# Thin metal-gear wing servo

## Who needs it and why
- Our customer builds ready-made wings for a large maker of radio-controlled aircraft. Its price is reopened every year.
- Each aileron and flap needs a servo that hides inside a slim wing. Metal gears are expected, because landings knock the surfaces.

## What it must do
- 0.45 N m stall torque at 6 V.
- 60 degrees in 0.14 s at 6 V, unloaded.
- Normal work: a 15 N pushrod on a 10 mm horn. A surface may also jam on that horn.
- 1 to 2 ms pulses every 20 ms turn it 60 degrees each way from centre.
- Supply 4.8 to 6 V; 2.4 W running at 6 V.
- Little free play, as a loose aileron can flutter.
- 22 g with its lead.

## What it must fit
- A wing frame with an opening 31 mm long and 35 mm high, and 11 mm between the skins. The screw pads stand 4.5 mm off one skin.
- Three screws of 2 to 2.5 mm: two 36 mm apart, the third midway between them and 31.7 mm below their line. The upper pair may sit 1.5 mm high or low, the third 1.5 mm to either side.
- Output axis 8.5 mm to one side of the third screw, pointing up through a gap in the frame's top edge.
- Standard horns: 20-tooth spline, 4.8 mm across, M2 screw.
- Lead out of the end nearest the output, where the frame is cut away, reaching a receiver socket 180 mm away: three pins at 2.54 mm, supply in the middle.

## Where it lives
- A closed, dry wing bay, with vibration. No washing or immersion.

## Business
- 60,000 a year.
- Middle of the market: cost matters, but a stripped gear loses the customer.
- The maker moulds plastics and cuts small gears. Its finest gear cutter is module 0.3, and it can't grind bores under 3 mm.
- Assembly is by hand, with no selective fitting.

The designer's answer:

## A narrow window for the gear ratio

The 11 mm between the skins sets the case at 10 mm thick, and that decides most of what follows. A flat-sided brushed motor of 8 x 10 x 15 mm fits it. It gives 2.7 mN m at stall and 22,000 rpm at 6 V.

Five meshes at about 89% each pass on 56%. The torque then needs a ratio of at least 0.45 / (0.0027 x 0.56) = 298. The speed needs 71.4 rpm at the output, so the ratio can be at most 22,000 / 71.4 = 308. I take 8:26 four times and 10:27 once, which is 301:1.

Four stages would be cheaper, but each would need about 4.2:1, or 8:34. At module 0.3 that wheel is about 10.5 mm across, wider than the case. With five stages the largest wheel is 8.4 mm.

## Two pins carry four gears

With a pin for each gear, the motor would stand 25.95 mm from the output. With half a motor and half a wheel added, that is 35 mm, and the opening is 31 mm. So the train climbs back and forth between two fixed pins, 5.1 mm apart. Motor and output are then 15.75 mm apart, and the body is 30 mm long.

The motor stands upright under a 1 mm deck, beside the position sensor. Laid flat it would need a right-angle pair, such as a crown gear, which a plain hob can't cut.

## Teeth that grow stronger toward the output

At stall the last mesh carries 0.45 N m / 4.05 mm = 111 N, while the first carries 2.7 N mm / 1.2 mm = 2.25 N. Materials follow the load:

- The first wheel is acetal, moulded over its steel pinion. It is light and quiet at 6,800 rpm.
- The second is brass.
- The last three wheels, and the pinions on the pins, are case-hardened 16MnCr5. I estimate 1,850 MPa on the last flanks at stall, still to be tested.

Face widths grow from 1 to 2 to 3 mm. Everything but the acetal wheel is turned and hobbed.

An unshifted 8-tooth pinion would leave 0.21 mm of steel between its root and the 1.23 mm bore. A profile shift of +0.4 raises that to 0.33 mm. The wheels take -0.4, so the centres stay plain.

Each wheel on the pins sits on shortened teeth of its pinion, which key it. The metal ones among them are tight on the tooth tips only.

Pin B, next to the output, is loaded hardest. The last mesh puts 118 N on it, 1.6 mm from its upper support in a 7.8 mm span. That is 150 N mm on 0.17 mm³, or about 880 MPa, before the next mesh adds its share. So the pins are hardened 1.2 mm dowels. Brass bushes spread pin B's load into the plastic; pin A is pressed 5 mm straight into the top case.

## An output shaft that stays put

A jam on a 10 mm horn pulls with 45 N above the roof. With the pushrod across the case, the upper bearing gets about 63 N from the horn, taken 4.4 mm above its middle, and 84 N from the gear, or 150 N with the tooth separating force. A plain bore in the roof, 4 mm across and 2 mm long, would see 19 MPa and wear loose. I use ball bearings: 4 x 8 x 2 under the roof and 2 x 6 x 2.5 in the deck.

The shaft is one piece of brass from spline to tail. It is turned from rod drawn with the spline's section, which saves cutting 20 teeth on every shaft. The output wheel is pressed on 0.005 to 0.025 mm tight, and a flat carries the torque. An outward pull on a horn passes through this press fit to the upper bearing and the roof.

The tail is pressed into the rotor of a 5 kohm potentiometer. A geared sensor would add its own backlash to the reading.

## Stops in the moulding

A lug under the output wheel meets plastic buttresses after 90 degrees each way. A stall there gives 0.45 N m / 2.66 mm = 169 N on about 3.9 mm², or 44 MPa. The controller is to refuse commands beyond 80 degrees, so this is a fault case.

## A case in three slices

A two-part case would need a separate gear plate. Three slices make the deck part of the middle one. All are glass-filled nylon, PA6-GF30, injection moulded, which 60,000 a year justifies.

The moulds open across the broad faces, so the halves form the tabs and their slots, while slides core the insides. That asks for 0.5 degrees of draft. The top case's wall narrows to 0.6 mm at the seam, where the output wheel has to pass.

The 1.8 mm tabs lie at mid-thickness. Their slots, 2.7 x 6.7 mm, let a 2.5 mm screw sit 2.1 mm off centre. Four 1.4 x 28 screws run from the base through the lower two slices and reach 5.4 mm into the top case.

## Board and wires

A 23.4 x 7.6 mm board lies across the base. It is to carry a controller, a 3.3 V regulator and a bridge of four MOSFETs, interlocked against shorting the supply; these aren't in the model yet. Two wires go to the motor and three to the potentiometer, with slack so that the board lifts out for soldering. Film insulates it from the motor's tags.

The flat lead stands on edge in a notch 1.4 mm wide. Behind it, two cheeks about 1.1 mm apart squeeze the 1.3 mm cores as strain relief. The cover closes the notch.

## Built on its roof

1. The top case lies on its roof and takes the upper bush, the pins, the output and then the greased gears, 4 to 1.
2. The middle case comes down with its bush and lower bearing already pressed in. The shaft's tail, a ring and two lugs guide it before the pins enter.
3. The potentiometer is pushed onto the tail and glued, with the lug at mid-travel. The motor is glued in, with a rib of the cover behind it.
4. Board, lead, cover and screws follow.

Four screws open the case for service, but the glued motor and potentiometer are not meant to be replaced.

## Check against the brief

- **Stall torque:** 0.0027 x 301 x 0.56 = 0.455 N m, with only 1% margin at that efficiency. To be tested.
- **Speed:** 0.137 s at the motor's 22,000 rpm, 2% inside the limit; gear drag, starting and stopping are to be tested. If torque or speed falls short, the motor must change, as the ratio has no room. At 4.8 V expect about 0.17 s.
- **Working load:** 0.15 N m, a third of stall. Wear is to be tested.
- **Jammed surface:** to be tested. The upper bearing sees 150 N against a static rating of 140 N. Its maker must confirm that for slow swivelling, or a stronger one must go in. The stalled motor takes 6 V x 1.2 A = 7.2 W, all of it heat; a time or current limit is to be worked out.
- **Travel:** met, with 90 degrees to each stop for the 60 asked. Pulse response is to be tested.
- **Supply and power:** 0.4 A x 6 V = 2.4 W running, to be tested over 4.8 to 6 V. Stall draws about 1.2 A.
- **Free play:** about 1.5 degrees by estimate, to be tested for flutter. Much of it comes from bores that are broached soft and can't be ground after hardening. If surfaces flutter, these must be lapped to a closer fit.
- **Mass:** about 22 g by estimate, with no margin. To be weighed.
- **Opening and skins:** met. The body is 30 x 34.2 mm over the screw heads, in 31 x 35 mm, and 10.1 mm thick with its label, in 11 mm. It clears the nearer skin by 0.3 mm.
- **Screws, output position and horn:** met. The upper slots are 36 mm apart and 31.7 mm above the third, with 2.1 mm of shift for the 1.5 mm asked. The axis is 8.5 mm off the third, and the spline has 20 teeth, 4.8 mm across, and an M2 thread.
- **Lead:** met, with about 200 of its 215 mm outside the case for the 180 mm asked, the right exit and the right plug.
- **Environment:** there are no seals, which suits a dry bay only. Vibration is to be tested.
- **Metal gears:** four wheels of five. The acetal one carries the least load, but must turn to brass if landing knocks, still to be tested, strip it or the customer refuses it.
- **No selective fitting:** shown for the output wheel, tight at both ends of its tolerances. The other press fits are still to be worked out.
- **Cost:** not costed. The hobbed gears and two ball bearings are where the money goes.

One more weak spot is a stall on a stop. It puts about 100 N on the lower bearing, its full static rating. It also bends the shaft's 2.8 mm neck: 100 N x 6.85 mm / 2.16 mm³ = about 320 MPa, near the yield of drawn brass. The neck can't grow, as a wheel passes it at 0.1 mm. The 80 degree limit has to hold.

design.py (build123d, millimetres) builds the pieces and their assembly, and ends with product, the parts list, where each made piece names the folder of its shop programs. Its other words: bodies: what moves as one, the first standing still; joins: how the copies of a body hold; joints: a tree, each at 0 in the pose drawn; flexible: thin and springy; stops: copies that meet at the end of a range; couples: gears, screws, belts and cables; cables: drawn only; order: each copy with the way it comes from, and how far; show: about six seconds of the product at work; stands: false if it is held, hung or bolted down; mounted: what a wall, door or bench holds; part_of: the larger machine; in_place: wound, tied or threaded where it sits; yearly: how many are made in a year; spec: the ratings, loads, sizes and flows of such a product; drives: what moves each axis; tools: tool points with their payload; tolerances: datums, sizes and fits that matter, by piece. Part 1 of 2:

FILE: design.py
"""Thin metal-gear wing servo: 30 x 10 x 34, 0.45 N m at 6 V, five spur stages, 301:1."""
import math

from build123d import *


# ---- Case. Heights count from the base of the body.
LENGTH, THICK, HEIGHT = 30, 10, 34
LOWER_SEAM, UPPER_SEAM = 5.5, 23.3
CORNER_R, ROOF_EDGE_R, BASE_CHAMFER = 1, 0.3, 0.4
DRAFT = 0.5  # the moulds open across the broad faces; slides core the insides
SLOPE = math.tan(math.radians(DRAFT))
WALL, FULL_WALL, ROOF, FLOOR = 1, 1.5, 1, 1.2  # the broad walls are thinned beside wheels, motor and board
TAB_OUT, TAB_LONG, TAB_THICK, TAB_R = 6, 10, 1.8, 1
SIDE_TAB_Z, SLOT_SPAN, SLOT_LONG, SLOT_WIDE = 28.7, 36, 6.7, 2.7
FOOT_OUT, FOOT_R, FOOT_SLOT_Z = 5.8, 1.5, -3
RECESS_X, RECESS, RECESS_DEEP = 0.4, 1.8, 0.6
LABEL_LONG, LABEL_HIGH, LABEL_Z, LABEL_R, FILM = 27.6, 17.4, 14.3, 0.4, 0.1
LIFT = FOOT_OUT

# ---- Case screws
SCREW_X, SCREW_Y, HEAD_D, HEAD_HIGH, HEAD_NOTCH, HEAD_SEAT = 13.5, 3.5, 2.5, 0.9, 2.6, 0.7
SCREW_D, SCREW_LONG, SCREW_PITCH = 1.4, 28, 0.45
SCREW_HOLE, SCREW_WAIST, PILOT_D, PILOT_TOP, BOSS_R = 1.6, 1.55, 1.2, 29.5, 1.6
CORNERS = [(i, j) for i in (-1, 1) for j in (-1, 1)]
SCREWS = [(i * SCREW_X, j * SCREW_Y) for i, j in CORNERS]

# ---- Gear train: 8:26 four times, then 10:27
MODULE = 0.3
PRESSURE, SHIFT = 20, 0.4  # pinions are shifted out and wheels in
BACKLASH, WHEEL_BACKLASH, RESIN_BACKLASH = 0.008, 0.02, 0.03  # off each tooth of pinions, metal wheels and the resin wheel; with the bores' and seats' play the output rocks 1.5 degrees
PINION_Z, WHEEL_Z, LAST_PINION_Z, OUTPUT_Z = 8, 26, 10, 27
PINION_D, WHEEL_D, LAST_PINION_D, OUTPUT_D = 3.2, 8.1, 3.8, 8.4  # over the tips
STUB_D, STUB_ROOT, LAST_STUB_D, LAST_STUB_ROOT = 2.7, 2.1, 3.3, 2.7  # shortened teeth carry the wheels
PRESS, SHAFT_PRESS, PIN_PRESS, LIGHT_PRESS, BEARING_PRESS = 0.02, 0.015, 0.014, 0.01, 0.004  # interference on the diameter
SLIP, SEAT_PLAY, GEAR_PLAY = 0.005, 0.01, 0.03  # clearance on the diameter
CENTRES, LAST_CENTRES = MODULE * (PINION_Z + WHEEL_Z) / 2, MODULE * (LAST_PINION_Z + OUTPUT_Z) / 2
STAGE, LAST_STAGE = WHEEL_Z / PINION_Z, OUTPUT_Z / LAST_PINION_Z
OUTPUT_X = -8.5
PIN_B_X = OUTPUT_X + LAST_CENTRES
PIN_A_X = PIN_B_X + CENTRES
MOTOR_X = PIN_A_X + CENTRES
DECK_UNDER, DECK_TOP = 20.7, 21.7
WHEEL_WIDE, WHEEL_4_WIDE, OUTPUT_WIDE, WHEEL_GAP = 1, 2, 3, 0.2
END_PLAY, STACK_PLAY, OUTPUT_PLAY = 0.05, 0.1, 0.1  # between two gears, over the upper one, and under the output
PAD_D, PAD_HIGH, PIN_BOSS_D, BUSH_BOSS_D = 2.4, 0.2, 3.2, 4
WHEEL_ROOM, WHEEL_RELIEF, OUTPUT_RELIEF = 8.4, 8.6, 8.8
GATE_X, GATE_POCKET_D, GATE_POCKET_DEEP = 2.5, 1.3, 0.4  # in the resin wheel's lower face
GEAR_1_Z = DECK_TOP + PAD_HIGH
GEAR_2_Z, GEAR_3_Z, GEAR_4_Z = (GEAR_1_Z + k * (WHEEL_WIDE + WHEEL_GAP) for k in (1, 2, 3))
PLATFORM_Z = GEAR_2_Z - PAD_HIGH
OUTPUT_WHEEL_Z = GEAR_4_Z + WHEEL_4_WIDE + WHEEL_GAP + OUTPUT_PLAY
PIN_D, PIN_LONG = 1.2, 12  # dowel pins, ground to m6
GEAR_BORE = PIN_D + GEAR_PLAY
BUSH_D, ROOF_BUSH_LONG, DECK_BUSH_LONG, BUSH_FLOOR, BUSH_PLAIN = 1.9, 2.4, 3.1, 0.7, 0.6  # pin B's brass seats, knurled between plain ends
ROOF_BUSH_Z, DECK_BUSH_Z = HEIGHT - BUSH_FLOOR - ROOF_BUSH_LONG, GEAR_2_Z - DECK_BUSH_LONG
DECK_BUSH_PLAIN = GEAR_2_Z - DECK_TOP  # the resin wheel's tips pass close by, so the knurl stays inside the deck
PIN_A_Z, PIN_B_Z = DECK_UNDER + STACK_PLAY, HEIGHT - BUSH_FLOOR - PIN_LONG
PINION_LONG = GEAR_3_Z - END_PLAY - GEAR_1_Z
PINION_3_LONG = OUTPUT_WHEEL_Z - STACK_PLAY - GEAR_3_Z
PINION_4_LONG = ROOF_BUSH_Z - STACK_PLAY - GEAR_4_Z
RIB, FIT, LEAD_IN, SMALL_LEAD_IN = 0.9, 0.05, 0.15, 0.1

# ---- Output
SPLINE_D, SPLINE_ROOT, SPLINE_TEETH, SPLINE_LAND, SPLINE_TOP, SPLINE_CHAMFER = 4.8, 4.1, 20, 3, 37.6, 0.35  # for a 20-tooth servo horn
HORN_THREAD, HORN_PITCH, HORN_DEEP, HORN_DRILL_DEEP, HORN_SINK = 2, 0.4, 3.5, 4.3, 2.3  # M2 horn screw
ROOF_HOLE = 5.1
# A stall on a 10 mm horn puts 125 N on the upper bearing (150 with the pushrod across the case) and 45 N on the lower; slow swivelling allows twice C0
UPPER_BORE, UPPER_D, UPPER_WIDE, UPPER_RACE, UPPER_RELIEF = 4, 8, 2, 5, 7  # MR84 bearing, C0 140 N
LOWER_BORE, LOWER_D, LOWER_WIDE, LOWER_RACE, LOWER_RELIEF = 2, 6, 2.5, 3.1, 5.2  # MR62 bearing, C0 99 N
UPPER_BEARING_Z, LOWER_BEARING_Z = HEIGHT - ROOF - UPPER_WIDE, 19.7
SPLINE_FOOT = UPPER_BEARING_Z + UPPER_WIDE
SEAT_D, SEAT_FLAT, SEAT_PRESS = 3.8, 1.45, 0.025  # the output wheel's seat; its grip also keeps the shaft in when a horn is drawn off
SPINDLE_D, SPINDLE_Z = 2.8, 22.5  # where the shaft passes the wheels of pin B
TAIL_Z, TAIL_TIP, TAIL_CONE, TAIL_FLAT, TAIL_FLAT_TOP = 16.4, 0.8, 0.6, 0.5, 19.6
TRAVEL = 90  # each way
STOP_R, STOP_ROOT, STOP_WIDE, STOP_HIGH = 3.4, 1.7, 1.4, 3  # the output wheel's lug
STOP_ROOM, STOP_WALL_Y, STOP_BACK = 3.5, 2, 3.3  # its groove, and the buttresses that end it

# ---- Motor and potentiometer
MOTOR_D, MOTOR_FLATS, MOTOR_LONG, MOTOR_BOSS_D, MOTOR_BOSS_HIGH = 10, 8, 15, 4, 0.8  # M20 frame
MOTOR_SHAFT, MOTOR_SHAFT_OUT, MOTOR_PINION_LONG, MOTOR_RIB_Z = 1, 2.6, 1.6, 11
MOTOR_PINION_Z = DECK_UNDER + MOTOR_SHAFT_OUT - MOTOR_PINION_LONG
MOTOR_TAGS, TAG_LONG = [(-3.4, -1.3), (2.2, -2.9)], 1.2
BACKSTOP_X, BACKSTOP_WIDE, BACKSTOP_ROOM = 10.9, 1, 0.3  # the cover's rib under the motor
ARMATURE_D, ARMATURE_LONG, ARMATURE_Z, COMMUTATOR_D, COMMUTATOR_LONG = 6.2, 9.5, -10.5, 2, 2.9
POT_D, POT_HIGH, POT_TOP, POT_ROTOR_D, POT_BOSS_D = 7.6, 3.4, 19.4, 3.4, 8.2
POT_KEY_WIDE, POT_KEY_OUT, POT_LUG_X, POT_LUG_LONG, POT_RIB_Z = 4.6, 5.6, 5, 1.5, 17

# ---- Board, lead and plug
BOARD_LONG, BOARD_WIDE, BOARD_THICK, BOARD_Z, BOARD_R = 23.4, 7.6, 0.8, 2.6, 0.5
BOARD_TOP = BOARD_Z + BOARD_THICK
BOARD_NOTCH_X, BOARD_NOTCH_WIDE = BACKSTOP_X - BACKSTOP_ROOM, BACKSTOP_WIDE + 2 * BACKSTOP_ROOM
LEDGE, POST, LUG_HIGH, BOARD_PLAY = 0.9, 0.8, 2.4, 0.1
WIRE_PITCH, WIRE_D, WIRE_HOLE, LEAD_HOLE = 1.6, 0.6, 0.5, 0.7
WIRE_BEND, SLACK_PITCH, SLACK_X, SLACK_Z = 1.9, 0.75, (1, -3), (5.4, 9.4)
LEAD_PADS = [(-6.5 - 1.8 * k, 0) for k in range(3)]  # signal, supply, ground
POT_PADS = [(-10.3 + WIRE_PITCH * k, 2.7) for k in range(3)]
MOTOR_PADS = [(-6.4, -2.7), (-9.4, -2.7)]
INSULATOR_LONG, INSULATOR_WIDE, INSULATOR_X, INSULATOR_Y = 7, 3, 6.75, -2.1  # under the motor's tags
CORE_D, LEAD_Z, NOTCH_WIDE = 1.3, 8.7, 1.4
GRIP_WIDE, GRIP_LONG = 1.1, 0.9  # strain relief
PLUG_LONG, PLUG_WIDE, PLUG_THICK, PLUG_PITCH, PLUG_KEY = 14.2, 7.9, 2.6, 2.54, 0.6  # JR servo plug
SOCKET, SOCKET_LONG, PLUG_NOSE, PLUG_PIN = 1.7, 10.5, 0.8, 0.64  # for 0.64 square pins
HANK = Location((-20.0, 14.0, 13.0 + LIFT), (-108, 76, -42))  # the folded lead's frame: x along it, z across the ribbon
PLUG_PLACE = HANK * Location((-4.3, 0, 0), (3, -3, 3))
LEAD_TWIST = [((-18, 0.9, 9.1), (0.1, 0, -1)), ((-20.4, 4.1, 11.6), (0.6, 0.1, -1)), ((-19.9, 9.2, 13.1), (1, 0.3, -0.2))]  # centre, and way across the ribbon
LEAD_FOLDS = [(0, 2.7, 0), (-6, 4.1, -0.4), (-12.7, 6.2, -1.7), (-16.5, 5.6, -1.8), (-19.4, 2.7, -2.4), (-21.9, -4.1, 1.3), (-18.5, -6.1, 4.9), (-9.3, -4.7, 3.1),
              (0, -2.7, 0), (4.9, -2.2, -0.6), (9.9, -2.5, -1.1), (14.6, -1.1, -1.1), (16.2, 2.5, -1.1), (14.8, 6, -0.9), (12.7, 7.7, -1.1), (7.7, 7.4, -0.5), (3.8, 3.3, 0.2),
              (0, 1.35, 0), (-5.7, 2.7, -0.9), (-12.8, 4.6, -1.7), (-16, 4, -1.6), (-18.1, 2.3, -1.8), (-20.5, -2.9, 1.6), (-17.3, -4.8, 5.5), (-8.9, -3.3, 3.6),
              (0, -1.35, 0), (5, -0.8, 0.4), (9, -1.2, 1.9), (12.8, -0.5, 1.2), (14.6, 2.3, -0.1), (13.7, 5.3, -1), (11.2, 6.7, -1.2), (7.4, 5.6, -0.9), (5, 2.2, -0.4), (0, 0, 0)]
TIE_WIDE, TIE_THICK, TIE_ROUND = 1.6, 0.3, (7, 4.4)

UP = (Align.CENTER, Align.CENTER, Align.MIN)
DOWN = (Align.CENTER, Align.CENTER, Align.MAX)


# ---- Shared sketches and features
def polar(radius, angle):
    return radius * math.cos(angle), radius * math.sin(angle)


def gear_sketch(teeth, shift, tip_d, root_d=None, thin=BACKLASH):
    """Involute teeth, the first on +x."""
    pressure, pitch_r = math.radians(PRESSURE), MODULE * teeth / 2
    base_r, tip_r = pitch_r * math.cos(pressure), tip_d / 2
    root_r = root_d / 2 if root_d else pitch_r - MODULE * (1.25 - shift)
    start_r = max(base_r, root_r)
    thickness = MODULE * (math.pi / 2 + 2 * shift * math.tan(pressure)) - thin

    def half(radius):
        roll = math.acos(base_r / radius)
        return thickness / (2 * pitch_r) + math.tan(pressure) - pressure - math.tan(roll) + roll

    step = 2 * math.pi / teeth
    with BuildSketch(mode=Mode.PRIVATE) as sketch:
        with BuildLine(mode=Mode.PRIVATE) as tooth:
            for side in (-1, 1):
                flank = [polar(r, side * half(r)) for r in (start_r + (tip_r - start_r) * (k / 4) ** 1.5 for k in range(5))]
                ThreePointArc(*flank[:3])
                ThreePointArc(*flank[2:])
                if start_r > root_r:
                    Line(polar(root_r, side * half(start_r)), flank[0])
            ThreePointArc(*(polar(tip_r, side * half(tip_r)) for side in (-1, 0, 1)))
            ThreePointArc(*(polar(root_r, angle) for angle in (half(start_r), step / 2, step - half(start_r))))
        add(Face(Wire([edge.rotate(Axis.Z, 360 * k / teeth) for k in range(teeth) for edge in tooth.edges()])))
    return sketch.sketch


def stub_hole_sketch(last=False, tight=PRESS):
    """The hole of a wheel, tight on the tips of its pinion's shortened teeth; their flanks lie line to line and key it."""
    teeth, tip_d, root_d = (LAST_PINION_Z, LAST_STUB_D, LAST_STUB_ROOT) if last else (PINION_Z, STUB_D, STUB_ROOT)
    return gear_sketch(teeth, SHIFT, tip_d - tight, root_d)


def flatted_sketch(diameter, flat):
    """A round with one flat, on its -x side."""
    with BuildSketch(mode=Mode.PRIVATE) as sketch:
        Circle(diameter / 2)
        split(bisect_by=Plane.YZ.offset(-flat))
    return sketch.sketch


def spline_outline():
    step = 360 / SPLINE_TEETH
    corners = [(SPLINE_D, -SPLINE_LAND / 2), (SPLINE_D, SPLINE_LAND / 2), (SPLINE_ROOT, (step - SPLINE_LAND) / 2), (SPLINE_ROOT, (step + SPLINE_LAND) / 2)]
    return [polar(d / 2, math.radians(k * step + a)) for k in range(SPLINE_TEETH) for d, a in corners]


def case_sketch(z):
    """The outside in plan; the end faces are drafted from mid-thickness."""
    x, y = LENGTH / 2, THICK / 2
    with BuildSketch(Plane.XY.offset(z), mode=Mode.PRIVATE) as sketch:
        Polygon((x, 0), (x - y * SLOPE, y), (y * SLOPE - x, y), (-x, 0), (y * SLOPE - x, -y), (x - y * SLOPE, -y), align=None)
        fillet([v for v in sketch.vertices() if abs(v.Y) > 1], CORNER_R)
    return sketch.sketch


def room_sketch(z, boss_r=BOSS_R, wall=WALL):
    """The inside in plan, between the four screw bosses."""
    with BuildSketch(Plane.XY.offset(z), mode=Mode.PRIVATE) as sketch:
        Rectangle(LENGTH - 2 * FULL_WALL, THICK - 2 * wall)
        with Locations(*[(x + math.copysign(boss_r, x), y + math.copysign(boss_r, y)) for x, y in SCREWS]):
            RectangleRounded(4 * boss_r, 4 * boss_r, 0.8, mode=Mode.SUBTRACT)
    return sketch.sketch


def motor_sketch(z=0, x=0, over=0):
    with BuildSketch(Plane.XY.offset(z), mode=Mode.PRIVATE) as sketch:
        with Locations((x, 0)):
            Circle(MOTOR_D / 2 + over)
            Rectangle(2 * MOTOR_D, MOTOR_FLATS + 2 * over, mode=Mode.INTERSECT)
    return sketch.sketch


def pot_sketch(z=0, x=0, over=0):
    with BuildSketch(Plane.XY.offset(z), mode=Mode.PRIVATE) as sketch:
        with Locations((x, 0)):
            Circle(POT_D / 2 + over)
            Rectangle(POT_KEY_OUT + over, POT_KEY_WIDE + 2 * over, align=(Align.MIN, Align.CENTER))
    return sketch.sketch


def drafted(sketch, amount):
    """A prism that narrows by the draft as it leaves its sketch, up or down."""
    return [Solid.extrude_taper(face if face.normal_at().Z * amount > 0 else -face, (0, 0, amount), DRAFT) for face in sketch.faces()]


def block_sketch(z, x0, x1, y0, y1):
    with BuildSketch(Plane.XY.offset(z), mode=Mode.PRIVATE) as sketch:
        with Locations(((x0 + x1) / 2, (y0 + y1) / 2)):
            Rectangle(abs(x1 - x0), abs(y1 - y0))
    return sketch.sketch


def taper_pin(x, z, diameter, amount):
    """A drafted round, widest at z."""
    narrow = diameter / 2 - abs(amount) * SLOPE
    return Solid.make_cone(diameter / 2, narrow, abs(amount), Plane((x, 0, z), z_dir=(0, 0, amount)))


def seat(x, y, z, diameter, depth, lead_in=LEAD_IN):
    """A straight seat with a lead-in at its mouth, z; it runs up if depth is positive."""
    mouth = Plane((x, y, z), z_dir=(0, 0, depth))
    return Solid.make_cylinder(diameter / 2, abs(depth), mouth).fuse(Solid.make_cone(diameter / 2 + lead_in, diameter / 2, lead_in, mouth))


def turned(*corners):
    """A solid of revolution about z from (diameter, z) corners."""
    with BuildPart(mode=Mode.PRIVATE) as part:
        with BuildSketch(Plane.XZ):
            Polygon(*[(d / 2, z) for d, z in corners], align=None)
        revolve()
    return part.part


ROOM_Y, BOSS_X = THICK / 2 - WALL, SCREW_X - BOSS_R


# ---- Case
def make_top_case():
    ceiling, reach = HEIGHT - ROOF, ROOM_Y + WALL / 2
    with BuildPart() as part:
        extrude(case_sketch(UPPER_SEAM), HEIGHT - UPPER_SEAM)
        fillet(part.edges().group_by(Axis.Z)[-1], ROOF_EDGE_R)
        with BuildSketch(Plane.XZ):
            with Locations((0, SIDE_TAB_Z)):
                RectangleRounded(LENGTH + 2 * TAB_OUT, TAB_LONG, TAB_R)
                with GridLocations(SLOT_SPAN, 0, 2, 1):
                    SlotOverall(SLOT_LONG, SLOT_WIDE, rotation=90, mode=Mode.SUBTRACT)
        extrude(amount=TAB_THICK / 2, both=True)
        add(drafted(room_sketch(UPPER_SEAM), ceiling - UPPER_SEAM), mode=Mode.SUBTRACT)
        # Over the motor the walls and roof have their full thickness, and a rib ties them
        add(drafted(block_sketch(ceiling, PIN_A_X, LENGTH / 2 - FULL_WALL / 2, -reach, reach), ROOF - FULL_WALL))
        for j in (-1, 1):
            add(drafted(block_sketch(ceiling, PIN_A_X, BOSS_X + 0.3, j * (THICK / 2 - FULL_WALL), j * reach), UPPER_SEAM + LUG_HIGH + WHEEL_GAP - ceiling))
        add(drafted(block_sketch(ceiling, MOTOR_X + 1, MOTOR_X + 1 + RIB, -reach, reach), OUTPUT_WHEEL_Z - ceiling))
        # The walls are relieved beside the wheels
        for x, relief, top in ((OUTPUT_X, OUTPUT_RELIEF, UPPER_BEARING_Z), (PIN_B_X, WHEEL_RELIEF, OUTPUT_WHEEL_Z), (PIN_A_X, WHEEL_RELIEF, OUTPUT_WHEEL_Z)):
            add(taper_pin(x, UPPER_SEAM, relief, top - UPPER_SEAM), mode=Mode.SUBTRACT)
        # A block for the bearing and pin B's bush, a ribbed boss for pin A, and a pad behind the recess
        add(drafted(block_sketch(ceiling, FULL_WALL / 2 - LENGTH / 2, PIN_B_X + BUSH_BOSS_D / 2, -reach, reach), UPPER_BEARING_Z - ceiling))
        add(taper_pin(PIN_A_X, ceiling, PIN_BOSS_D, OUTPUT_WHEEL_Z - ceiling))
        add(drafted(block_sketch(ceiling, PIN_A_X - RIB / 2, PIN_A_X + RIB / 2, -reach, reach), OUTPUT_WHEEL_Z + 0.6 - ceiling))
        add(drafted(block_sketch(ceiling, PIN_B_X, PIN_A_X, -RECESS / 2 - RIB, RECESS / 2 + RIB), -RECESS_DEEP))
        # The upper bearing slides into its seat; pin A and pin B's bush are pressed to the floors of theirs
        add(seat(OUTPUT_X, 0, UPPER_BEARING_Z, UPPER_D + SLIP, UPPER_WIDE), mode=Mode.SUBTRACT)
        with Locations((OUTPUT_X, 0, ceiling)):
            Cylinder(UPPER_RELIEF / 2, WHEEL_GAP, align=UP, mode=Mode.SUBTRACT)
            Cylinder(ROOF_HOLE / 2, ROOF, align=UP, mode=Mode.SUBTRACT)
        add(seat(PIN_A_X, 0, OUTPUT_WHEEL_Z, PIN_D - PIN_PRESS, PIN_A_Z + PIN_LONG - OUTPUT_WHEEL_Z), mode=Mode.SUBTRACT)
        add(seat(PIN_B_X, 0, UPPER_BEARING_Z, BUSH_D - PRESS, HEIGHT - BUSH_FLOOR - UPPER_BEARING_Z, SMALL_LEAD_IN), mode=Mode.SUBTRACT)
        for x, y in SCREWS:
            add(seat(x, y, UPPER_SEAM, PILOT_D, PILOT_TOP - UPPER_SEAM), mode=Mode.SUBTRACT)
        with Locations((RECESS_X, 0, HEIGHT)):
            Box(RECESS, RECESS, RECESS_DEEP, align=DOWN, mode=Mode.SUBTRACT)
    return part.part


def stop_tower():
    """A ring round the output that pilots the top case. Two buttresses end the lug's groove, and their tops take the output's downward thrust"""
    top = OUTPUT_WHEEL_Z - OUTPUT_PLAY
    with BuildPart(mode=Mode.PRIVATE) as tower:
        add(taper_pin(OUTPUT_X, UPPER_SEAM, OUTPUT_RELIEF - 2 * FIT, top - WHEEL_GAP - UPPER_SEAM))
        chamfer(tower.edges().group_by(Axis.Z)[-1], WHEEL_GAP)
        add(drafted(block_sketch(UPPER_SEAM, OUTPUT_X, OUTPUT_X + STOP_BACK, FIT - ROOM_Y, ROOM_Y - FIT), top - WHEEL_GAP - UPPER_SEAM))
        with Locations((OUTPUT_X, 0, top)):
            Cylinder(STOP_R, WHEEL_GAP, align=DOWN)
        groove = taper_pin(OUTPUT_X, top, 2 * (STOP_ROOM + STOP_HIGH * SLOPE), -STOP_HIGH)
        add(groove.split(Plane.YZ.offset(OUTPUT_X + STOP_WIDE / 2), Keep.BOTTOM), mode=Mode.SUBTRACT)
    return tower.part


def make_middle_case():
    depth, reach = DECK_UNDER - LOWER_SEAM, ROOM_Y + WALL / 2
    with BuildPart() as part:
        extrude(case_sketch(LOWER_SEAM), UPPER_SEAM - LOWER_SEAM)
        add(drafted(room_sketch(LOWER_SEAM, wall=FULL_WALL), depth), mode=Mode.SUBTRACT)
        add(taper_pin(OUTPUT_X, LOWER_SEAM, POT_D + 2 * (FIT + depth * SLOPE), POT_TOP - LOWER_SEAM), mode=Mode.SUBTRACT)
        # Under the deck: ribs that key the potentiometer and cradle the motor, and bosses for the lower bearing and pin B's bush
        pot_rib, motor_rib = OUTPUT_X + POT_D / 2 + 0.3, MOTOR_X - MOTOR_D / 2 + 0.2
        add(drafted(block_sketch(DECK_UNDER, pot_rib, pot_rib + RIB, -reach, reach), POT_RIB_Z - DECK_UNDER))
        add(drafted(block_sketch(DECK_UNDER, motor_rib - RIB - 0.4, motor_rib, -reach, reach), MOTOR_RIB_Z - DECK_UNDER))
        add(drafted(block_sketch(DECK_UNDER, BOSS_X - 0.2, LENGTH / 2 - FULL_WALL / 2, -RIB / 2 - 0.1, RIB / 2 + 0.1), MOTOR_RIB_Z - DECK_UNDER))
        extrude(pot_sketch(POT_TOP, OUTPUT_X, FIT), POT_RIB_Z - POT_TOP, mode=Mode.SUBTRACT)
        for x, boss in ((OUTPUT_X, POT_BOSS_D), (PIN_B_X, BUSH_BOSS_D)):
            add(taper_pin(x, DECK_UNDER, boss, POT_TOP - DECK_UNDER))
        # Four ribs run out as posts, which locate the cover and hold the board down
        post_x, post_y, post_z, spread = BOSS_X - FIT - POST, ROOM_Y - FIT - POST, BOARD_TOP + BOARD_PLAY, depth * SLOPE
        for i, j in CORNERS:
            add(drafted(block_sketch(DECK_UNDER, i * (post_x - spread), i * (BOSS_X + 0.5), j * (post_y - spread), j * reach), -depth))
            extrude(block_sketch(LOWER_SEAM, i * post_x, i * (post_x + POST), j * post_y, j * (post_y + POST)), post_z - LOWER_SEAM)
        add(drafted(motor_sketch(post_z, MOTOR_X, FIT + (DECK_UNDER - post_z) * SLOPE), DECK_UNDER - post_z), mode=Mode.SUBTRACT)
        # The gear tray; a platform under the second gear backs pin B's bush on three sides
        with BuildSketch(Plane.XY.offset(UPPER_SEAM), mode=Mode.PRIVATE) as tray:
            add(room_sketch(0))
            split(bisect_by=Plane.YZ.offset(PIN_B_X + 0.4))
        add(drafted(tray.sketch, DECK_TOP - UPPER_SEAM), mode=Mode.SUBTRACT)
        add(stop_tower())
        with BuildSketch(Plane.XY.offset(OUTPUT_WHEEL_Z), mode=Mode.PRIVATE) as shaft_way:
            with Locations((OUTPUT_X, 0)):
                Circle(STOP_WALL_Y)
                Rectangle(STOP_BACK, 2 * STOP_WALL_Y, align=(Align.MIN, Align.CENTER))
        add(drafted(shaft_way.sketch, PLATFORM_Z - OUTPUT_WHEEL_Z), mode=Mode.SUBTRACT)
        room = WHEEL_ROOM + 2 * SLOPE * (OUTPUT_WHEEL_Z - UPPER_SEAM)
        for x, floor in ((PIN_B_X, PLATFORM_Z), (PIN_A_X, DECK_TOP)):
            add(taper_pin(x, OUTPUT_WHEEL_Z, room, floor - OUTPUT_WHEEL_Z), mode=Mode.SUBTRACT)
        with Locations((PIN_A_X, 0, GEAR_1_Z)):
            Cylinder(PAD_D / 2, PAD_HIGH, align=DOWN)
        # Two lugs pilot the top case's far end before the pins reach their seats
        for j in (-1, 1):
            outer = j * (ROOM_Y - FIT)
            extrude(block_sketch(DECK_TOP, BOSS_X - 3, BOSS_X + 0.3, outer - j * POST, j * reach), UPPER_SEAM - DECK_TOP)
            with BuildPart() as lug:
                extrude(block_sketch(UPPER_SEAM, BOSS_X - 3, BOSS_X - FIT, outer - j * POST, outer), LUG_HIGH)
                chamfer(lug.edges().group_by(Axis.Z)[-1], WHEEL_GAP)
        add(seat(PIN_A_X, 0, GEAR_1_Z, PIN_D + SEAT_PLAY, DECK_UNDER - GEAR_1_Z), mode=Mode.SUBTRACT)
        add(seat(PIN_B_X, 0, PLATFORM_Z, BUSH_D - PRESS, DECK_BUSH_Z - PLATFORM_Z), mode=Mode.SUBTRACT)
        # The lower bearing is pressed in from below, against a lip
        add(seat(OUTPUT_X, 0, POT_TOP, LOWER_D - PRESS, LOWER_BEARING_Z + LOWER_WIDE - POT_TOP), mode=Mode.SUBTRACT)
        with Locations((OUTPUT_X, 0, PLATFORM_Z)):
            Cylinder(STOP_WALL_Y - STACK_PLAY, LOWER_WIDE, align=DOWN, mode=Mode.SUBTRACT)
        add(seat(MOTOR_X, 0, DECK_UNDER, MOTOR_BOSS_D + 2 * SEAT_PLAY, DECK_TOP - DECK_UNDER), mode=Mode.SUBTRACT)
        half = (UPPER_SEAM - LOWER_SEAM) / 2  # the screw holes are cored from both ends
        mouth = SCREW_WAIST + 2 * half * SLOPE
        with Locations(*[(x, y, LOWER_SEAM + half) for x, y in SCREWS]):
            add(turned((0, -half), (mouth, -half), (SCREW_WAIST, 0), (mouth, half), (0, half)), mode=Mode.SUBTRACT)
        # Behind the notch two cheeks squeeze the lead
        wall_x, mouth = FULL_WALL - LENGTH / 2, GRIP_WIDE / 2 + (LEAD_Z - LOWER_SEAM) * SLOPE
        for j in (-1, 1):
            with BuildSketch(Plane.YZ.offset(wall_x - 0.3)):
                outer = j * (SCREW_Y - BOSS_R + 0.4)
                Polygon((j * (mouth + 0.3), LOWER_SEAM), (j * mouth, LOWER_SEAM + 0.8), (j * (mouth - depth * SLOPE), DECK_UNDER), (outer, DECK_UNDER), (outer, LOWER_SEAM), align=None)
            extrude(amount=GRIP_LONG + 0.3, dir=(1, 0, 0))
        # The lead's notch
        top, r = LEAD_Z + CORE_D, NOTCH_WIDE / 2
        with BuildSketch(Plane.YZ.offset(-LENGTH / 2)):
            with BuildLine():
                flare = r + (top - LOWER_SEAM) * SLOPE
                Polyline((-r, top), (-flare, LOWER_SEAM), (flare, LOWER_SEAM), (r, top))
                ThreePointArc((r, top), (0, top + r - 0.01), (-r, top))
            make_face()
        extrude(amount=FULL_WALL + 0.15, mode=Mode.SUBTRACT)
    return part.part


def make_bottom_cover():
    y, rise = THICK / 2, THICK / 2 * SLOPE
    with BuildPart() as part:
        extrude(case_sketch(0), LOWER_SEAM)
        with BuildSketch(Plane.YZ):  # the base is drafted from mid-thickness and chamfered
            Polygon((0, 0), (y - BASE_CHAMFER, rise), (y + 1, BASE_CHAMFER + 1), (y + 1, HEIGHT), (-y - 1, HEIGHT), (-y - 1, BASE_CHAMFER + 1), (BASE_CHAMFER - y, rise), align=None)
        extrude(amount=LENGTH, both=True, mode=Mode.INTERSECT)
        with BuildSketch(Plane.XZ) as tab:
            with Locations((0, -FOOT_OUT)):
                Rectangle(TAB_LONG, FOOT_OUT + FLOOR / 2, align=(Align.CENTER, Align.MIN))
            fillet(tab.vertices().group_by(Axis.Y)[0], FOOT_R)
            with Locations((0, FOOT_SLOT_Z)):
                SlotOverall(SLOT_LONG, SLOT_WIDE, mode=Mode.SUBTRACT)
        extrude(amount=TAB_THICK / 2, both=True)
        # Ledges round the screw bosses carry the board
        add(drafted(room_sketch(LOWER_SEAM), BOARD_Z - LOWER_SEAM), mode=Mode.SUBTRACT)
        with BuildSketch(Plane.XY.offset(BOARD_Z), mode=Mode.PRIVATE) as well:
            add(room_sketch(0, BOSS_R + LEDGE))
            shrink = 2 * SLOPE * (LOWER_SEAM - BOARD_Z) + 0.2
            Rectangle(2 * BOSS_X + 1, THICK - 2 * WALL - shrink, mode=Mode.INTERSECT)
        add(drafted(well.sketch, FLOOR - BOARD_Z), mode=Mode.SUBTRACT)
        # A rib stands through the board's notch and backs the motor's end
        add(drafted(block_sketch(FLOOR, BACKSTOP_X, LENGTH / 2 - FULL_WALL / 2, -BACKSTOP_WIDE / 2, BACKSTOP_WIDE / 2), LOWER_SEAM - FLOOR))
        # A tongue closes the notch under the lead
        tongue = LEAD_Z - 1.5 * CORE_D - 0.05 - LOWER_SEAM
        extrude(block_sketch(LOWER_SEAM, -LENGTH / 2 + FIT, FULL_WALL - LENGTH / 2, FIT - NOTCH_WIDE / 2, NOTCH_WIDE / 2 - FIT), tongue)
        with BuildSketch():
            with Locations(*[(x + math.copysign(HEAD_NOTCH / 2, x), y + math.copysign(HEAD_NOTCH / 2, y)) for x, y in SCREWS]):
                RectangleRounded(2 * HEAD_NOTCH, 2 * HEAD_NOTCH, HEAD_D / 2)
        extrude(amount=HEAD_SEAT, mode=Mode.SUBTRACT)
        with Locations(*SCREWS):
            Cylinder(SCREW_HOLE / 2, LOWER_SEAM, align=UP, mode=Mode.SUBTRACT)
    return part.part


def make_label():
    with BuildPart() as part:
        with BuildSketch():
            RectangleRounded(LABEL_LONG, LABEL_HIGH, LABEL_R)
        extrude(amount=FILM)
    return part.part


def make_case_screw():
    with BuildPart() as part:
        Cylinder(HEAD_D / 2, HEAD_HIGH, align=UP)
        fillet(part.edges().sort_by(Axis.Z)[-1], 0.45)
        add(turned((0, 0), (0, -SCREW_LONG), (0.7, -SCREW_LONG), (SCREW_D, 0.6 - SCREW_LONG), (SCREW_D, 0)))
        for plane in (Plane.XZ, Plane.YZ):  # PH00 recess
            with BuildSketch(plane):
                Polygon((-0.8, HEAD_HIGH), (-0.25, 0.15), (0.25, 0.15), (0.8, HEAD_HIGH), align=None)
            extrude(amount=0.17, both=True, mode=Mode.SUBTRACT)
    return part.part


# ---- Gears
def pinion(length, wheel_wide=0, last=False, bore=GEAR_BORE):
    """Teeth from z = 0 up, turned down where the wheel sits; the step is the wheel's shoulder."""
    teeth, tip_d, stub_d = (LAST_PINION_Z, LAST_PINION_D, LAST_STUB_D) if last else (PINION_Z, PINION_D, STUB_D)
    with BuildPart() as part:
        extrude(gear_sketch(teeth, SHIFT, tip_d), length, dir=(0, 0, 1))
        if wheel_wide:
            add(turned((stub_d - 2 * LEAD_IN, 0), (tip_d + 1, 0), (tip_d + 1, wheel_wide), (stub_d, wheel_wide), (stub_d, LEAD_IN)), mode=Mode.SUBTRACT)
        Cylinder(bore / 2, 3 * length, mode=Mode.SUBTRACT)
    return part.part


def wheel(wide, last=False, tight=PRESS):
    with BuildPart() as part:
        extrude(gear_sketch(WHEEL_Z, -SHIFT, WHEEL_D, thin=WHEEL_BACKLASH), wide, dir=(0, 0, 1))
        extrude(stub_hole_sketch(last, tight), wide, dir=(0, 0, 1), mode=Mode.SUBTRACT)
    return part.part


def make_motor_pinion():
    return pinion(MOTOR_PINION_LONG, bore=MOTOR_SHAFT - SHAFT_PRESS)


def make_short_pinion():
    return pinion(PINION_LONG, WHEEL_WIDE)


def make_pinion_3():
    return pinion(PINION_3_LONG, WHEEL_WIDE)


def make_pinion_4():
    return pinion(PINION_4_LONG, WHEEL_4_WIDE, last=True)


def gate_pocket():
    return taper_pin(GATE_X, 0, GATE_POCKET_D, GATE_POCKET_DEEP)


def make_resin_wheel():
    """Moulded over a short pinion. The gate lies in a pocket, so that its vestige clears the deck."""
    with BuildPart() as part:
        extrude(gear_sketch(WHEEL_Z, -SHIFT, WHEEL_D, thin=RESIN_BACKLASH), WHEEL_WIDE, dir=(0, 0, 1))
        extrude(gear_sketch(PINION_Z, SHIFT, STUB_D), WHEEL_WIDE, dir=(0, 0, 1), mode=Mode.SUBTRACT)
        add(gate_pocket(), mode=Mode.SUBTRACT)
    return part.part


def make_thin_wheel():
    return wheel(WHEEL_WIDE)


def make_third_wheel():
    return wheel(WHEEL_WIDE, tight=LIGHT_PRESS)


def make_wide_wheel():
    return wheel(WHEEL_4_WIDE, last=True, tight=LIGHT_PRESS)


def bush(length, bore):
    """Pin B enters at z = 0, and the other end is pressed into the case."""
    with BuildPart() as part:
        add(turned((bore + 2 * SMALL_LEAD_IN, 0), (BUSH_D, 0), (BUSH_D, length - SMALL_LEAD_IN), (BUSH_D - 2 * SMALL_LEAD_IN, length), (bore, length), (bore, SMALL_LEAD_IN)))
    return part.part


def make_roof_bush():
    return bush(ROOF_BUSH_LONG, PIN_D - LIGHT_PRESS)


def make_deck_bush():
    """Its end is the second gear's thrust face"""
    return bush(DECK_BUSH_LONG, PIN_D + SEAT_PLAY)


def make_output_wheel():
    """Its hub clamps the upper bearing's inner ring, and the lug under it is the end stop"""
    top = UPPER_BEARING_Z - OUTPUT_WHEEL_Z
    with BuildPart() as part:
        extrude(gear_sketch(OUTPUT_Z, -SHIFT, OUTPUT_D, thin=WHEEL_BACKLASH), OUTPUT_WIDE, dir=(0, 0, 1))
        Cylinder(UPPER_RACE / 2, top, align=UP)
        with BuildSketch():
            Circle(STOP_R)
            with Locations((-STOP_ROOT, 0)):
                Rectangle(STOP_R, STOP_WIDE, align=(Align.MAX, Align.CENTER), mode=Mode.INTERSECT)
        extrude(amount=-STOP_HIGH)
        extrude(flatted_sketch(SEAT_D, SEAT_FLAT), top, mode=Mode.SUBTRACT)
    return part.part


def shaft_outline():
    """(diameter, z) from the tail up to the spline: a slip fit in the lower bearing, press fits in the wheel and the upper bearing."""
    tail, seat_d, journal, step = LOWER_BORE - BEARING_PRESS, SEAT_D + SEAT_PRESS, UPPER_BORE + BEARING_PRESS, UPPER_BEARING_Z + FIT
    return [(TAIL_TIP, TAIL_Z), (tail, TAIL_Z + TAIL_CONE), (tail, SPINDLE_Z), (SPINDLE_D, SPINDLE_Z + (SPINDLE_D - LOWER_BORE) / 2), (SPINDLE_D, OUTPUT_WHEEL_Z),
            (seat_d - 2 * LEAD_IN, OUTPUT_WHEEL_Z), (seat_d, OUTPUT_WHEEL_Z + LEAD_IN), (seat_d, step), (journal, step + LEAD_IN), (journal, SPLINE_FOOT)]


def make_output_shaft():
    """One piece from the spline to the potentiometer: both journals run true, and its two flats clock the wiper to the stop lug."""
    core = HORN_THREAD - HORN_PITCH
    with BuildPart() as part:
        with BuildSketch(Plane.XY.offset(SPLINE_FOOT)):
            Polygon(*spline_outline(), align=None)
        extrude(amount=SPLINE_TOP - SPLINE_FOOT)
        tip = SPLINE_D - 2 * SPLINE_CHAMFER - 0.1
        add(turned((tip, SPLINE_TOP), (SPLINE_D + 1, SPLINE_TOP - SPLINE_CHAMFER - 0.55), (SPLINE_D + 1, SPLINE_TOP)), mode=Mode.SUBTRACT)
        add(turned((0, TAIL_Z), *shaft_outline(), (0, SPLINE_FOOT)))
        # The wheel drives the upper flat; the lower one is pressed into the potentiometer's rotor
        for flat, low, high in ((SEAT_FLAT, OUTPUT_WHEEL_Z, UPPER_BEARING_Z + FIT), (TAIL_FLAT, TAIL_Z, TAIL_FLAT_TOP)):
            extrude(block_sketch(low, -SPLINE_D, -flat, -SPLINE_D, SPLINE_D), high - low, mode=Mode.SUBTRACT)
        floor = SPLINE_TOP - HORN_DRILL_DEEP
        add(turned((0, SPLINE_TOP), (0, floor - 0.3 * core), (core, floor), (core, SPLINE_TOP - HORN_DEEP), (HORN_THREAD, SPLINE_TOP - HORN_DEEP),
                   (HORN_THREAD, SPLINE_TOP - (HORN_SINK - HORN_THREAD) / 2), (HORN_SINK, SPLINE_TOP)), mode=Mode.SUBTRACT)
    return part.part


# ---- Bought parts
def make_gear_pin():
    with BuildPart() as part:
        Cylinder(PIN_D / 2, PIN_LONG, align=UP)
        chamfer(part.edges().filter_by(GeomType.CIRCLE), PIN_D / 10)
    return part.part


def inner_ring(bore, race, wide):
    with BuildPart() as part:
        Cylinder(race / 2, wide, align=UP)
        Cylinder(bore / 2, wide, align=UP, mode=Mode.SUBTRACT)
    return part.part


def outer_ring(race, relief, outside, wide):
    low, high, edge = 0.2, wide - 0.2, 0.08
    with BuildPart() as part:
        add(turned((race + FIT, low), (relief, low), (relief, 0), (outside - 2 * edge, 0), (outside, edge), (outside, wide - edge), (outside - 2 * edge, wide),
                   (relief, wide), (relief, high), (race + FIT, high)))
    return part.part


def make_upper_inner_ring():
    return inner_ring(UPPER_BORE, UPPER_RACE, UPPER_WIDE)


def make_upper_outer_ring():
    return outer_ring(UPPER_RACE, UPPER_RELIEF, UPPER_D, UPPER_WIDE)


def make_lower_inner_ring():
    return inner_ring(LOWER_BORE, LOWER_RACE, LOWER_WIDE)


def make_lower_outer_ring():
    return outer_ring(LOWER_RACE, LOWER_RELIEF, LOWER_D, LOWER_WIDE)


def make_motor():
    """Can, magnets, bushes and brush cap; the front face is at z = 0."""
    with BuildPart() as part:
        extrude(motor_sketch(), -MOTOR_LONG)
        chamfer(part.edges().group_by(Axis.Z)[-1], 0.2)
        Cylinder(MOTOR_BOSS_D / 2, MOTOR_BOSS_HIGH, align=UP)
        with Locations((0, 0, ARMATURE_Z - COMMUTATOR_LONG - END_PLAY)):
            Cylinder(ARMATURE_D / 2 + 0.2, ARMATURE_LONG + COMMUTATOR_LONG + 2 * END_PLAY, align=UP, mode=Mode.SUBTRACT)
        with Locations((0, 0, 0.4 - MOTOR_LONG)):
            Cylinder((MOTOR_SHAFT + FIT) / 2, 2 * MOTOR_LONG, align=UP, mode=Mode.SUBTRACT)
        with Locations(*[(x, y, -MOTOR_LONG) for x, y in MOTOR_TAGS]):
            Box(0.3, 1, TAG_LONG, align=DOWN)
    return part.part


def make_motor_rotor():
    with BuildPart() as part:
        with BuildSketch(Plane.XY.offset(ARMATURE_Z)):
            Circle(ARMATURE_D / 2)
            with PolarLocations(ARMATURE_D / 2, 3):
                Rectangle(2.4, 0.7, mode=Mode.SUBTRACT)
        extrude(amount=ARMATURE_LONG)
        with Locations((0, 0, ARMATURE_Z)):
            Cylinder(COMMUTATOR_D / 2, COMMUTATOR_LONG, align=DOWN)
        with Locations((0, 0, MOTOR_SHAFT_OUT)):
            Cylinder(MOTOR_SHAFT / 2, MOTOR_SHAFT_OUT + MOTOR_LONG - 0.5, align=DOWN)
    return part.part


def make_potentiometer():
    """Its top face is at z = 0."""
    with BuildPart() as part:
        extrude(pot_sketch(), -POT_HIGH)
        Cylinder((POT_ROTOR_D + FIT) / 2, POT_HIGH, align=DOWN, mode=Mode.SUBTRACT)
        with Locations((0, 0, -POT_HIGH / 2)):
            Cylinder(POT_D / 2 - 0.7, 1 + 2 * (OUTPUT_PLAY + END_PLAY), mode=Mode.SUBTRACT)
        with Locations(*[(POT_LUG_X, k * WIRE_PITCH, -POT_HIGH) for k in (-1, 0, 1)]):
            Box(0.3, 0.8, POT_LUG_LONG, align=DOWN)
    return part.part


def make_potentiometer_rotor():
    """Its D-hole is tight on the shaft's tail, on the round and on the flat, so the wiper has no lost motion"""
    with BuildPart() as part:
        with Locations((0, 0, -POT_HIGH / 2)):
            Cylinder(POT_ROTOR_D / 2, POT_HIGH - 0.2)
            Cylinder(POT_D / 2 - 0.9, 1)
        extrude(flatted_sketch(LOWER_BORE - PRESS, TAIL_FLAT - PRESS), -POT_HIGH, mode=Mode.SUBTRACT)
        chamfer(part.faces().sort_by(Axis.Z)[-1].inner_wires()[0].edges(), WHEEL_GAP)
    return part.part

def make_plug():
    """The wires enter at x = 0, and the pins from -x."""
    with BuildPart() as part:
        Box(PLUG_LONG, PLUG_THICK, PLUG_WIDE, align=(Align.MAX, Align.CENTER, Align.CENTER))
        with BuildSketch(Plane.YZ.offset(-PLUG_LONG)):  # two bevels key it
            with Locations((-PLUG_THICK / 2, PLUG_WIDE / 2), (-PLUG_THICK / 2, -PLUG_WIDE / 2)):
                RegularPolygon(PLUG_KEY, 4)
        extrude(amount=PLUG_LONG / 2 + 0.5, mode=Mode.SUBTRACT)
        for k in (-1, 0, 1):
            with Locations((0, 0, k * PLUG_PITCH)):
                Box(PLUG_LONG - PLUG_NOSE, SOCKET, SOCKET, align=(Align.MAX, Align.CENTER, Align.CENTER), mode=Mode.SUBTRACT)
                Box(2 * PLUG_LONG, 1, 1, mode=Mode.SUBTRACT)
            with Locations((-PLUG_LONG + 4.5, -PLUG_THICK / 2, k * PLUG_PITCH)):  # latch windows
                Box(3, 1.2, 1.4, mode=Mode.SUBTRACT)
    return part.part


def make_socket():
    """A crimp contact, with its mouth at x = 0; its folded strip is drawn solid"""
    along = (Align.MIN, Align.CENTER, Align.CENTER)
    with BuildPart() as part:
        Box(SOCKET_LONG, SOCKET, SOCKET, align=along)
        Box(6.5, PLUG_PIN, PLUG_PIN, align=along, mode=Mode.SUBTRACT)
        with Locations((5.2 - PLUG_NOSE, -SOCKET / 2, 0)):  # its lance stands in the window
            Box(1.5, 0.6, 0.8)
    return part.part


def make_twist_tie():
    """Two turns round the folded lead, a twist, and two tails."""
    across, deep = TIE_ROUND
    knot = Vector(-2.3, across / 2 + 1.8, 2.6)
    with BuildPart() as part:
        for x, lean in ((-0.6, 6), (0.7, -6)):
            with BuildSketch(Plane.YZ.rotated((0, lean, 0)).offset(x)):
                RectangleRounded(across + 2 * TIE_THICK + x / 5, deep + 2 * TIE_THICK + x / 5, 1 + TIE_THICK)
                RectangleRounded(across + x / 5, deep + x / 5, 1, mode=Mode.SUBTRACT)
            extrude(amount=TIE_WIDE / 2, both=True)
        root = Vector(-0.3, across / 2 + TIE_THICK / 2, 1.7)
        for start, end, wide, thick, twist in ((root, knot + (0.2, 0.5, 0.2), 1.5, 0.9, 150), (knot, Vector(-5.5, 6.4, -4.8), 2, TIE_THICK, 70), (knot, Vector(3.3, 6.6, 3.4), 2, TIE_THICK, 110)):
            section = Face.make_rect(wide, thick, Plane(start, z_dir=end - start))
            add(Solid.extrude_linear_with_rotation(section, start, end - start, twist))
    return part.part


# ---- Board
def make_control_board():
    with BuildPart() as part:
        with BuildSketch():
            RectangleRounded(BOARD_LONG, BOARD_WIDE, BOARD_R)
            with Locations((BOARD_LONG / 2, 0)):
                RectangleRounded(BOARD_LONG - 2 * BOARD_NOTCH_X, BOARD_NOTCH_WIDE, BOARD_R, mode=Mode.SUBTRACT)
            with Locations(*LEAD_PADS):
                Circle(LEAD_HOLE / 2, mode=Mode.SUBTRACT)
            with Locations(*POT_PADS, *MOTOR_PADS):
                Circle(WIRE_HOLE / 2, mode=Mode.SUBTRACT)
        extrude(amount=BOARD_THICK)
    return part.part


def make_insulator():
    with BuildPart() as part:
        with BuildSketch():
            RectangleRounded(INSULATOR_LONG, INSULATOR_WIDE, BOARD_R)
        extrude(amount=FILM)
    return part.part


# ---- Placing
def at(x, y, z, turn=0):
    return Location((x, y, z + LIFT), (0, 0, turn))


def point(x, y, z):
    return x, y, z + LIFT


def meshed(wheel_turn, wheel_teeth, pinion_teeth, toward):
    """The turn of a pinion that lies in that direction from its wheel."""
    return toward + 180 + 180 / pinion_teeth - (wheel_turn - toward) * wheel_teeth / pinion_teeth


TURN_4 = meshed(0, OUTPUT_Z, LAST_PINION_Z, 0)
TURN_3 = meshed(TURN_4, WHEEL_Z, PINION_Z, 0)
TURN_2 = meshed(TURN_3, WHEEL_Z, PINION_Z, 180)
TURN_1 = meshed(TURN_2, WHEEL_Z, PINION_Z, 0)
TURN_MOTOR = meshed(TURN_1, WHEEL_Z, PINION_Z, 0)


# ---- Wires
def wire(diameter, finish, *curves, step=2):
    through = []
    for curve in curves:
        count = math.ceil(curve.length / step)
        through += [["case", list(curve @ (k / count)), list(curve % (k / count))] for k in range(bool(through), count + 1)]
    return {"d": diameter, "finish": finish, "through": through}


def lead_core(k, finish):
    """Core k of the 215 mm ribbon: -1 signal, 0 supply, 1 ground."""
    pad_x, z = LEAD_PADS[k + 1][0], LEAD_Z - k * CORE_D
    mouth = point(-LENGTH / 2, 0, z)
    inside = FilletPolyline(point(pad_x, 0, BOARD_TOP), point(pad_x, 0, z), mouth, radius=z - BOARD_TOP - 0.05)
    twist = [Vector(point(*centre)) + Vector(across).normalized() * k * CORE_D for centre, across in LEAD_TWIST]
    way, folds = [Vector(point(*LEAD_TWIST[-1][0])), *((HANK * Pos(*fold)).position for fold in LEAD_FOLDS), PLUG_PLACE.position], []
    for before, here, after in zip(way, way[1:], way[2:]):
        along = after - before
        folds.append(here + along.cross(Plane(HANK).z_dir).cross(along).normalized() * k * CORE_D)
    entry, crimp = ((PLUG_PLACE * Pos(x, 0, k * PLUG_PITCH)).position for x in (0, PLUG_NOSE + SOCKET_LONG - PLUG_LONG))
    outside = Spline(mouth, *twist, *folds, entry, tangents=[(-1, 0, 0), (crimp - entry).normalized()], tangent_scalars=[1, 1])
    return wire(CORE_D, finish, inside, outside, Line(entry, crimp))


def pot_wire(k, finish):
    """With a slack loop, so that the board lifts out for soldering."""
    x, y, z, (pad_x, pad_y) = OUTPUT_X + POT_LUG_X, (k - 1) * WIRE_PITCH, POT_TOP - POT_HIGH - POT_LUG_LONG, POT_PADS[k]
    lane, (far, near), (low, crest) = pad_y - (2 - k) * SLACK_PITCH, SLACK_X, SLACK_Z
    crest += (2 - k) * SLACK_PITCH
    way = [(x, y, z), (x, y, z - 1.5), (far, lane, z - 4.5), (far, lane, low), (near, lane, low), (near, lane, crest), (pad_x, pad_y, crest), (pad_x, pad_y, BOARD_TOP)]
    return wire(WIRE_D, finish, FilletPolyline(*(point(*p) for p in way), radius=WIRE_BEND), step=1)


def motor_wire(k, finish):
    (tag_x, tag_y), (pad_x, pad_y) = MOTOR_TAGS[k], MOTOR_PADS[k]
    z, crest = DECK_UNDER - MOTOR_LONG - TAG_LONG + 0.4, 9.5 + 3 * k
    way = [(MOTOR_X + tag_x - 0.15, tag_y, z), (1.5 - k, tag_y, z), (pad_x, tag_y, crest), (pad_x, pad_y, BOARD_TOP)]
    return wire(WIRE_D, finish, FilletPolyline(*(point(*p) for p in way), radius=WIRE_BEND), step=1)


if __name__ == "__main__":
    screw, gear_pin, short_pinion, socket = make_case_screw(), make_gear_pin(), make_short_pinion(), make_socket()
    assembly = Compound(children=[
        at(0, 0, 0) * make_middle_case(),  # Middle case-1
        at(0, 0, 0) * make_top_case(),  # Top case-1
        at(0, 0, 0) * make_bottom_cover(),  # Bottom cover-1
        *[at(x, y, HEAD_SEAT) * Rot(180, 0, 0) * screw for x, y in SCREWS],  # Case screw
        at(0, -THICK / 2, LABEL_Z) * Rot(90, 0, 0) * make_label(),  # Label-1
        *[at(x, 0, z) * gear_pin for x, z in ((PIN_A_X, PIN_A_Z), (PIN_B_X, PIN_B_Z))],  # Gear pin
        at(PIN_B_X, 0, ROOF_BUSH_Z) * make_roof_bush(),  # Roof bush-1
        at(PIN_B_X, 0, GEAR_2_Z) * Rot(180, 0, 0) * make_deck_bush(),  # Deck bush-1
        at(MOTOR_X, 0, DECK_UNDER) * make_motor(),  # Motor-1
        at(MOTOR_X, 0, DECK_UNDER) * make_motor_rotor(),  # Motor rotor-1
        at(MOTOR_X, 0, MOTOR_PINION_Z, TURN_MOTOR) * make_motor_pinion(),  # Motor pinion-1
        at(PIN_A_X, 0, GEAR_1_Z, TURN_1) * make_resin_wheel(),  # Resin wheel-1
        at(PIN_A_X, 0, GEAR_1_Z, TURN_1) * short_pinion,  # Short pinion-1
        at(PIN_B_X, 0, GEAR_2_Z, TURN_2) * make_thin_wheel(),  # Thin wheel-1
        at(PIN_B_X, 0, GEAR_2_Z, TURN_2) * short_pinion,  # Short pinion-2
        at(PIN_A_X, 0, GEAR_3_Z, TURN_3) * make_third_wheel(),  # Third wheel-1
        at(PIN_A_X, 0, GEAR_3_Z, TURN_3) * make_pinion_3(),  # Third pinion-1
        at(PIN_B_X, 0, GEAR_4_Z, TURN_4) * make_wide_wheel(),  # Wide wheel-1
        at(PIN_B_X, 0, GEAR_4_Z, TURN_4) * make_pinion_4(),  # Fourth pinion-1
        at(OUTPUT_X, 0, OUTPUT_WHEEL_Z) * make_output_wheel(),  # Output wheel-1
        at(OUTPUT_X, 0, 0) * make_output_shaft(),  # Output shaft-1
        at(OUTPUT_X, 0, UPPER_BEARING_Z) * make_upper_inner_ring(),  # Upper bearing inner ring-1
        at(OUTPUT_X, 0, UPPER_BEARING_Z) * make_upper_outer_ring(),  # Upper bearing outer ring-1
        at(OUTPUT_X, 0, LOWER_BEARING_Z) * make_lower_inner_ring(),  # Lower bearing inner ring-1
        at(OUTPUT_X, 0, LOWER_BEARING_Z) * make_lower_outer_ring(),  # Lower bearing outer ring-1
        at(OUTPUT_X, 0, POT_TOP) * make_potentiometer(),  # Potentiometer-1
        at(OUTPUT_X, 0, POT_TOP) * make_potentiometer_rotor(),  # Potentiometer rotor-1
        at(0, 0, BOARD_Z) * make_control_board(),  # Control board-1
        at(INSULATOR_X, INSULATOR_Y, BOARD_TOP) * make_insulator(),  # Insulator-1
        PLUG_PLACE * make_plug(),  # Plug-1
        *[PLUG_PLACE * Pos(PLUG_NOSE - PLUG_LONG, 0, k * PLUG_PITCH) * socket for k in (-1, 0, 1)],  # Socket
        HANK * make_twist_tie(),  # Twist tie-1
    ])

UPWARD, DOWNWARD = [0, 0, 1], [0, 0, -1]
CASE_PLASTIC = {"material": "PA6-GF30", "finish": "#303134 plastic"}
GEAR_STEEL = {"material": "case-hardening steel 16MnCr5", "finish": "steel"}
BRASS = {"material": "brass C360", "finish": "brass"}
MOTOR = "brushed DC motor M20 8x10x15, 6 V, 22000 rpm, 2.7 mN m and 1.2 A at stall"
POT = "rotary potentiometer 5k linear, 8 mm, hollow rotor for a 2 mm D-shaft"
UPPER_BEARING, LOWER_BEARING = "ball bearing MR84 4x8x2", "ball bearing MR62-ZZ 2x6x2.5"
PLUG = "JR servo plug, 3 crimp sockets at 2.54 mm, 3 A"

product = {
    "name": "Thin metal-gear wing servo",
    "yearly": 60000,
    "pieces": {
        "Top case": {"folder": "top_case", **CASE_PLASTIC},
        "Middle case": {"folder": "middle_case", **CASE_PLASTIC},
        "Bottom cover": {"folder": "bottom_cover", **CASE_PLASTIC},
        "Label": {"folder": "label", "material": "PET", "finish": "#3a3a3e plastic"},
        "Insulator": {"folder": "insulator", "material": "PET", "finish": "#c8862a plastic"},
        "Motor pinion": {"folder": "motor_pinion", **BRASS},
        "Resin wheel": {"folder": "resin_wheel", "material": "acetal (POM)", "finish": "white plastic"},
        "Thin wheel": {"folder": "thin_wheel", **BRASS},
        "Third wheel": {"folder": "third_wheel", **GEAR_STEEL},
        "Wide wheel": {"folder": "wide_wheel", **GEAR_STEEL},
        "Short pinion": {"folder": "short_pinion", **GEAR_STEEL},
        "Third pinion": {"folder": "pinion_3", **GEAR_STEEL},
        "Fourth pinion": {"folder": "pinion_4", **GEAR_STEEL},
        "Output wheel": {"folder": "output_wheel", **GEAR_STEEL},
        "Output shaft": {"folder": "output_shaft", "material": "brass C260", "finish": "brass"},
        "Roof bush": {"folder": "roof_bush", **BRASS},
        "Deck bush": {"folder": "deck_bush", **BRASS},
        "Control board": {"folder": "control_board", "material": "FR4", "finish": "green plastic"},
        "Case screw": {"bought": "cross-recess pan-head tapping screw 1.4x28, nickel plated", "material": "steel", "finish": "chrome",
                       "threads": [{"male": True, "d": SCREW_D, "pitch": -SCREW_PITCH, "from": [0, 0, -SCREW_LONG + 8], "to": [0, 0, -SCREW_LONG]}]},
        "Gear pin": {"bought": "hardened and ground dowel pin 1.2x12", "material": "bearing steel 100Cr6", "finish": "steel"},
        "Upper bearing inner ring": {"bought": UPPER_BEARING, "material": "bearing steel 100Cr6", "finish": "steel", "grams": 0.1},
        "Upper bearing outer ring": {"bought": UPPER_BEARING, "material": "bearing steel 100Cr6", "finish": "steel", "grams": 0.26},
        "Lower bearing inner ring": {"bought": LOWER_BEARING, "material": "bearing steel 100Cr6", "finish": "steel", "grams": 0.08},
        "Lower bearing outer ring": {"bought": LOWER_BEARING, "material": "bearing steel 100Cr6", "finish": "steel", "grams": 0.26},
        "Motor": {"bought": MOTOR, "material": "steel", "finish": "zinc steel", "grams": 3.3},
        "Motor rotor": {"bought": MOTOR, "material": "steel", "finish": "copper", "grams": 1.4},
        "Potentiometer": {"bought": POT, "material": "PBT-GF30", "finish": "#1f5c3a plastic", "grams": 0.5},
        "Potentiometer rotor": {"bought": POT, "material": "acetal (POM)", "finish": "white plastic", "grams": 0.1},
        "Plug": {"bought": PLUG, "material": "PA6", "finish": "black plastic", "grams": 0.25},
        "Socket": {"bought": PLUG, "material": "phosphor bronze", "finish": "gold", "grams": 0.08},
        "Twist tie": {"bought": "twist tie, wire in gold foil", "material": "PET", "finish": "gold", "grams": 0.15, "flexible": True},
    },
    "bodies": {
        "case": ["Middle case-1"],
        "output": ["Output shaft-1", "Output wheel-1", "Upper bearing inner ring-1", "Lower bearing inner ring-1", "Potentiometer rotor-1"],
        "gear 4": ["Wide wheel-1", "Fourth pinion-1"],
        "gear 3": ["Third wheel-1", "Third pinion-1"],
        "gear 2": ["Thin wheel-1", "Short pinion-2"],
        "gear 1": ["Resin wheel-1", "Short pinion-1"],
        "rotor": ["Motor rotor-1", "Motor pinion-1"],
    },
    "joins": [
        ["Motor pinion-1", "Motor rotor-1", "press"],
        ["Resin wheel-1", "Short pinion-1", "overmould"],
        ["Thin wheel-1", "Short pinion-2", "press"],
        ["Third wheel-1", "Third pinion-1", "press"],
        ["Wide wheel-1", "Fourth pinion-1", "press"],
        ["Output wheel-1", "Output shaft-1", "press"],
        ["Upper bearing inner ring-1", "Output shaft-1", "press"],
        ["Potentiometer rotor-1", "Output shaft-1", "press"],
        ["Lower bearing outer ring-1", "Middle case-1", "press"],
        ["Roof bush-1", "Top case-1", "press"],
        ["Deck bush-1", "Middle case-1", "press"],
        ["Gear pin-1", "Top case-1", "press"],
        ["Gear pin-2", "Roof bush-1", "press"],
        ["Motor-1", "Middle case-1", "glue"],
        ["Potentiometer-1", "Middle case-1", "glue"],
        ["Insulator-1", "Control board-1", "glue"],
        ["Label-1", "Middle case-1", "glue"],
    ],
    # The output wheel's hole is gauged after the quench, and is tight on its seat over both bands
    "tolerances": {
        "Output shaft": {"features": [{"at": [(SEAT_D + SEAT_PRESS) / 2, 0, OUTPUT_WHEEL_Z + OUTPUT_WIDE / 2], "size": "h6"}]},
        "Output wheel": {"features": [{"at": [SEAT_D / 2, 0, OUTPUT_WIDE / 2], "size": "H7"}]},
    },
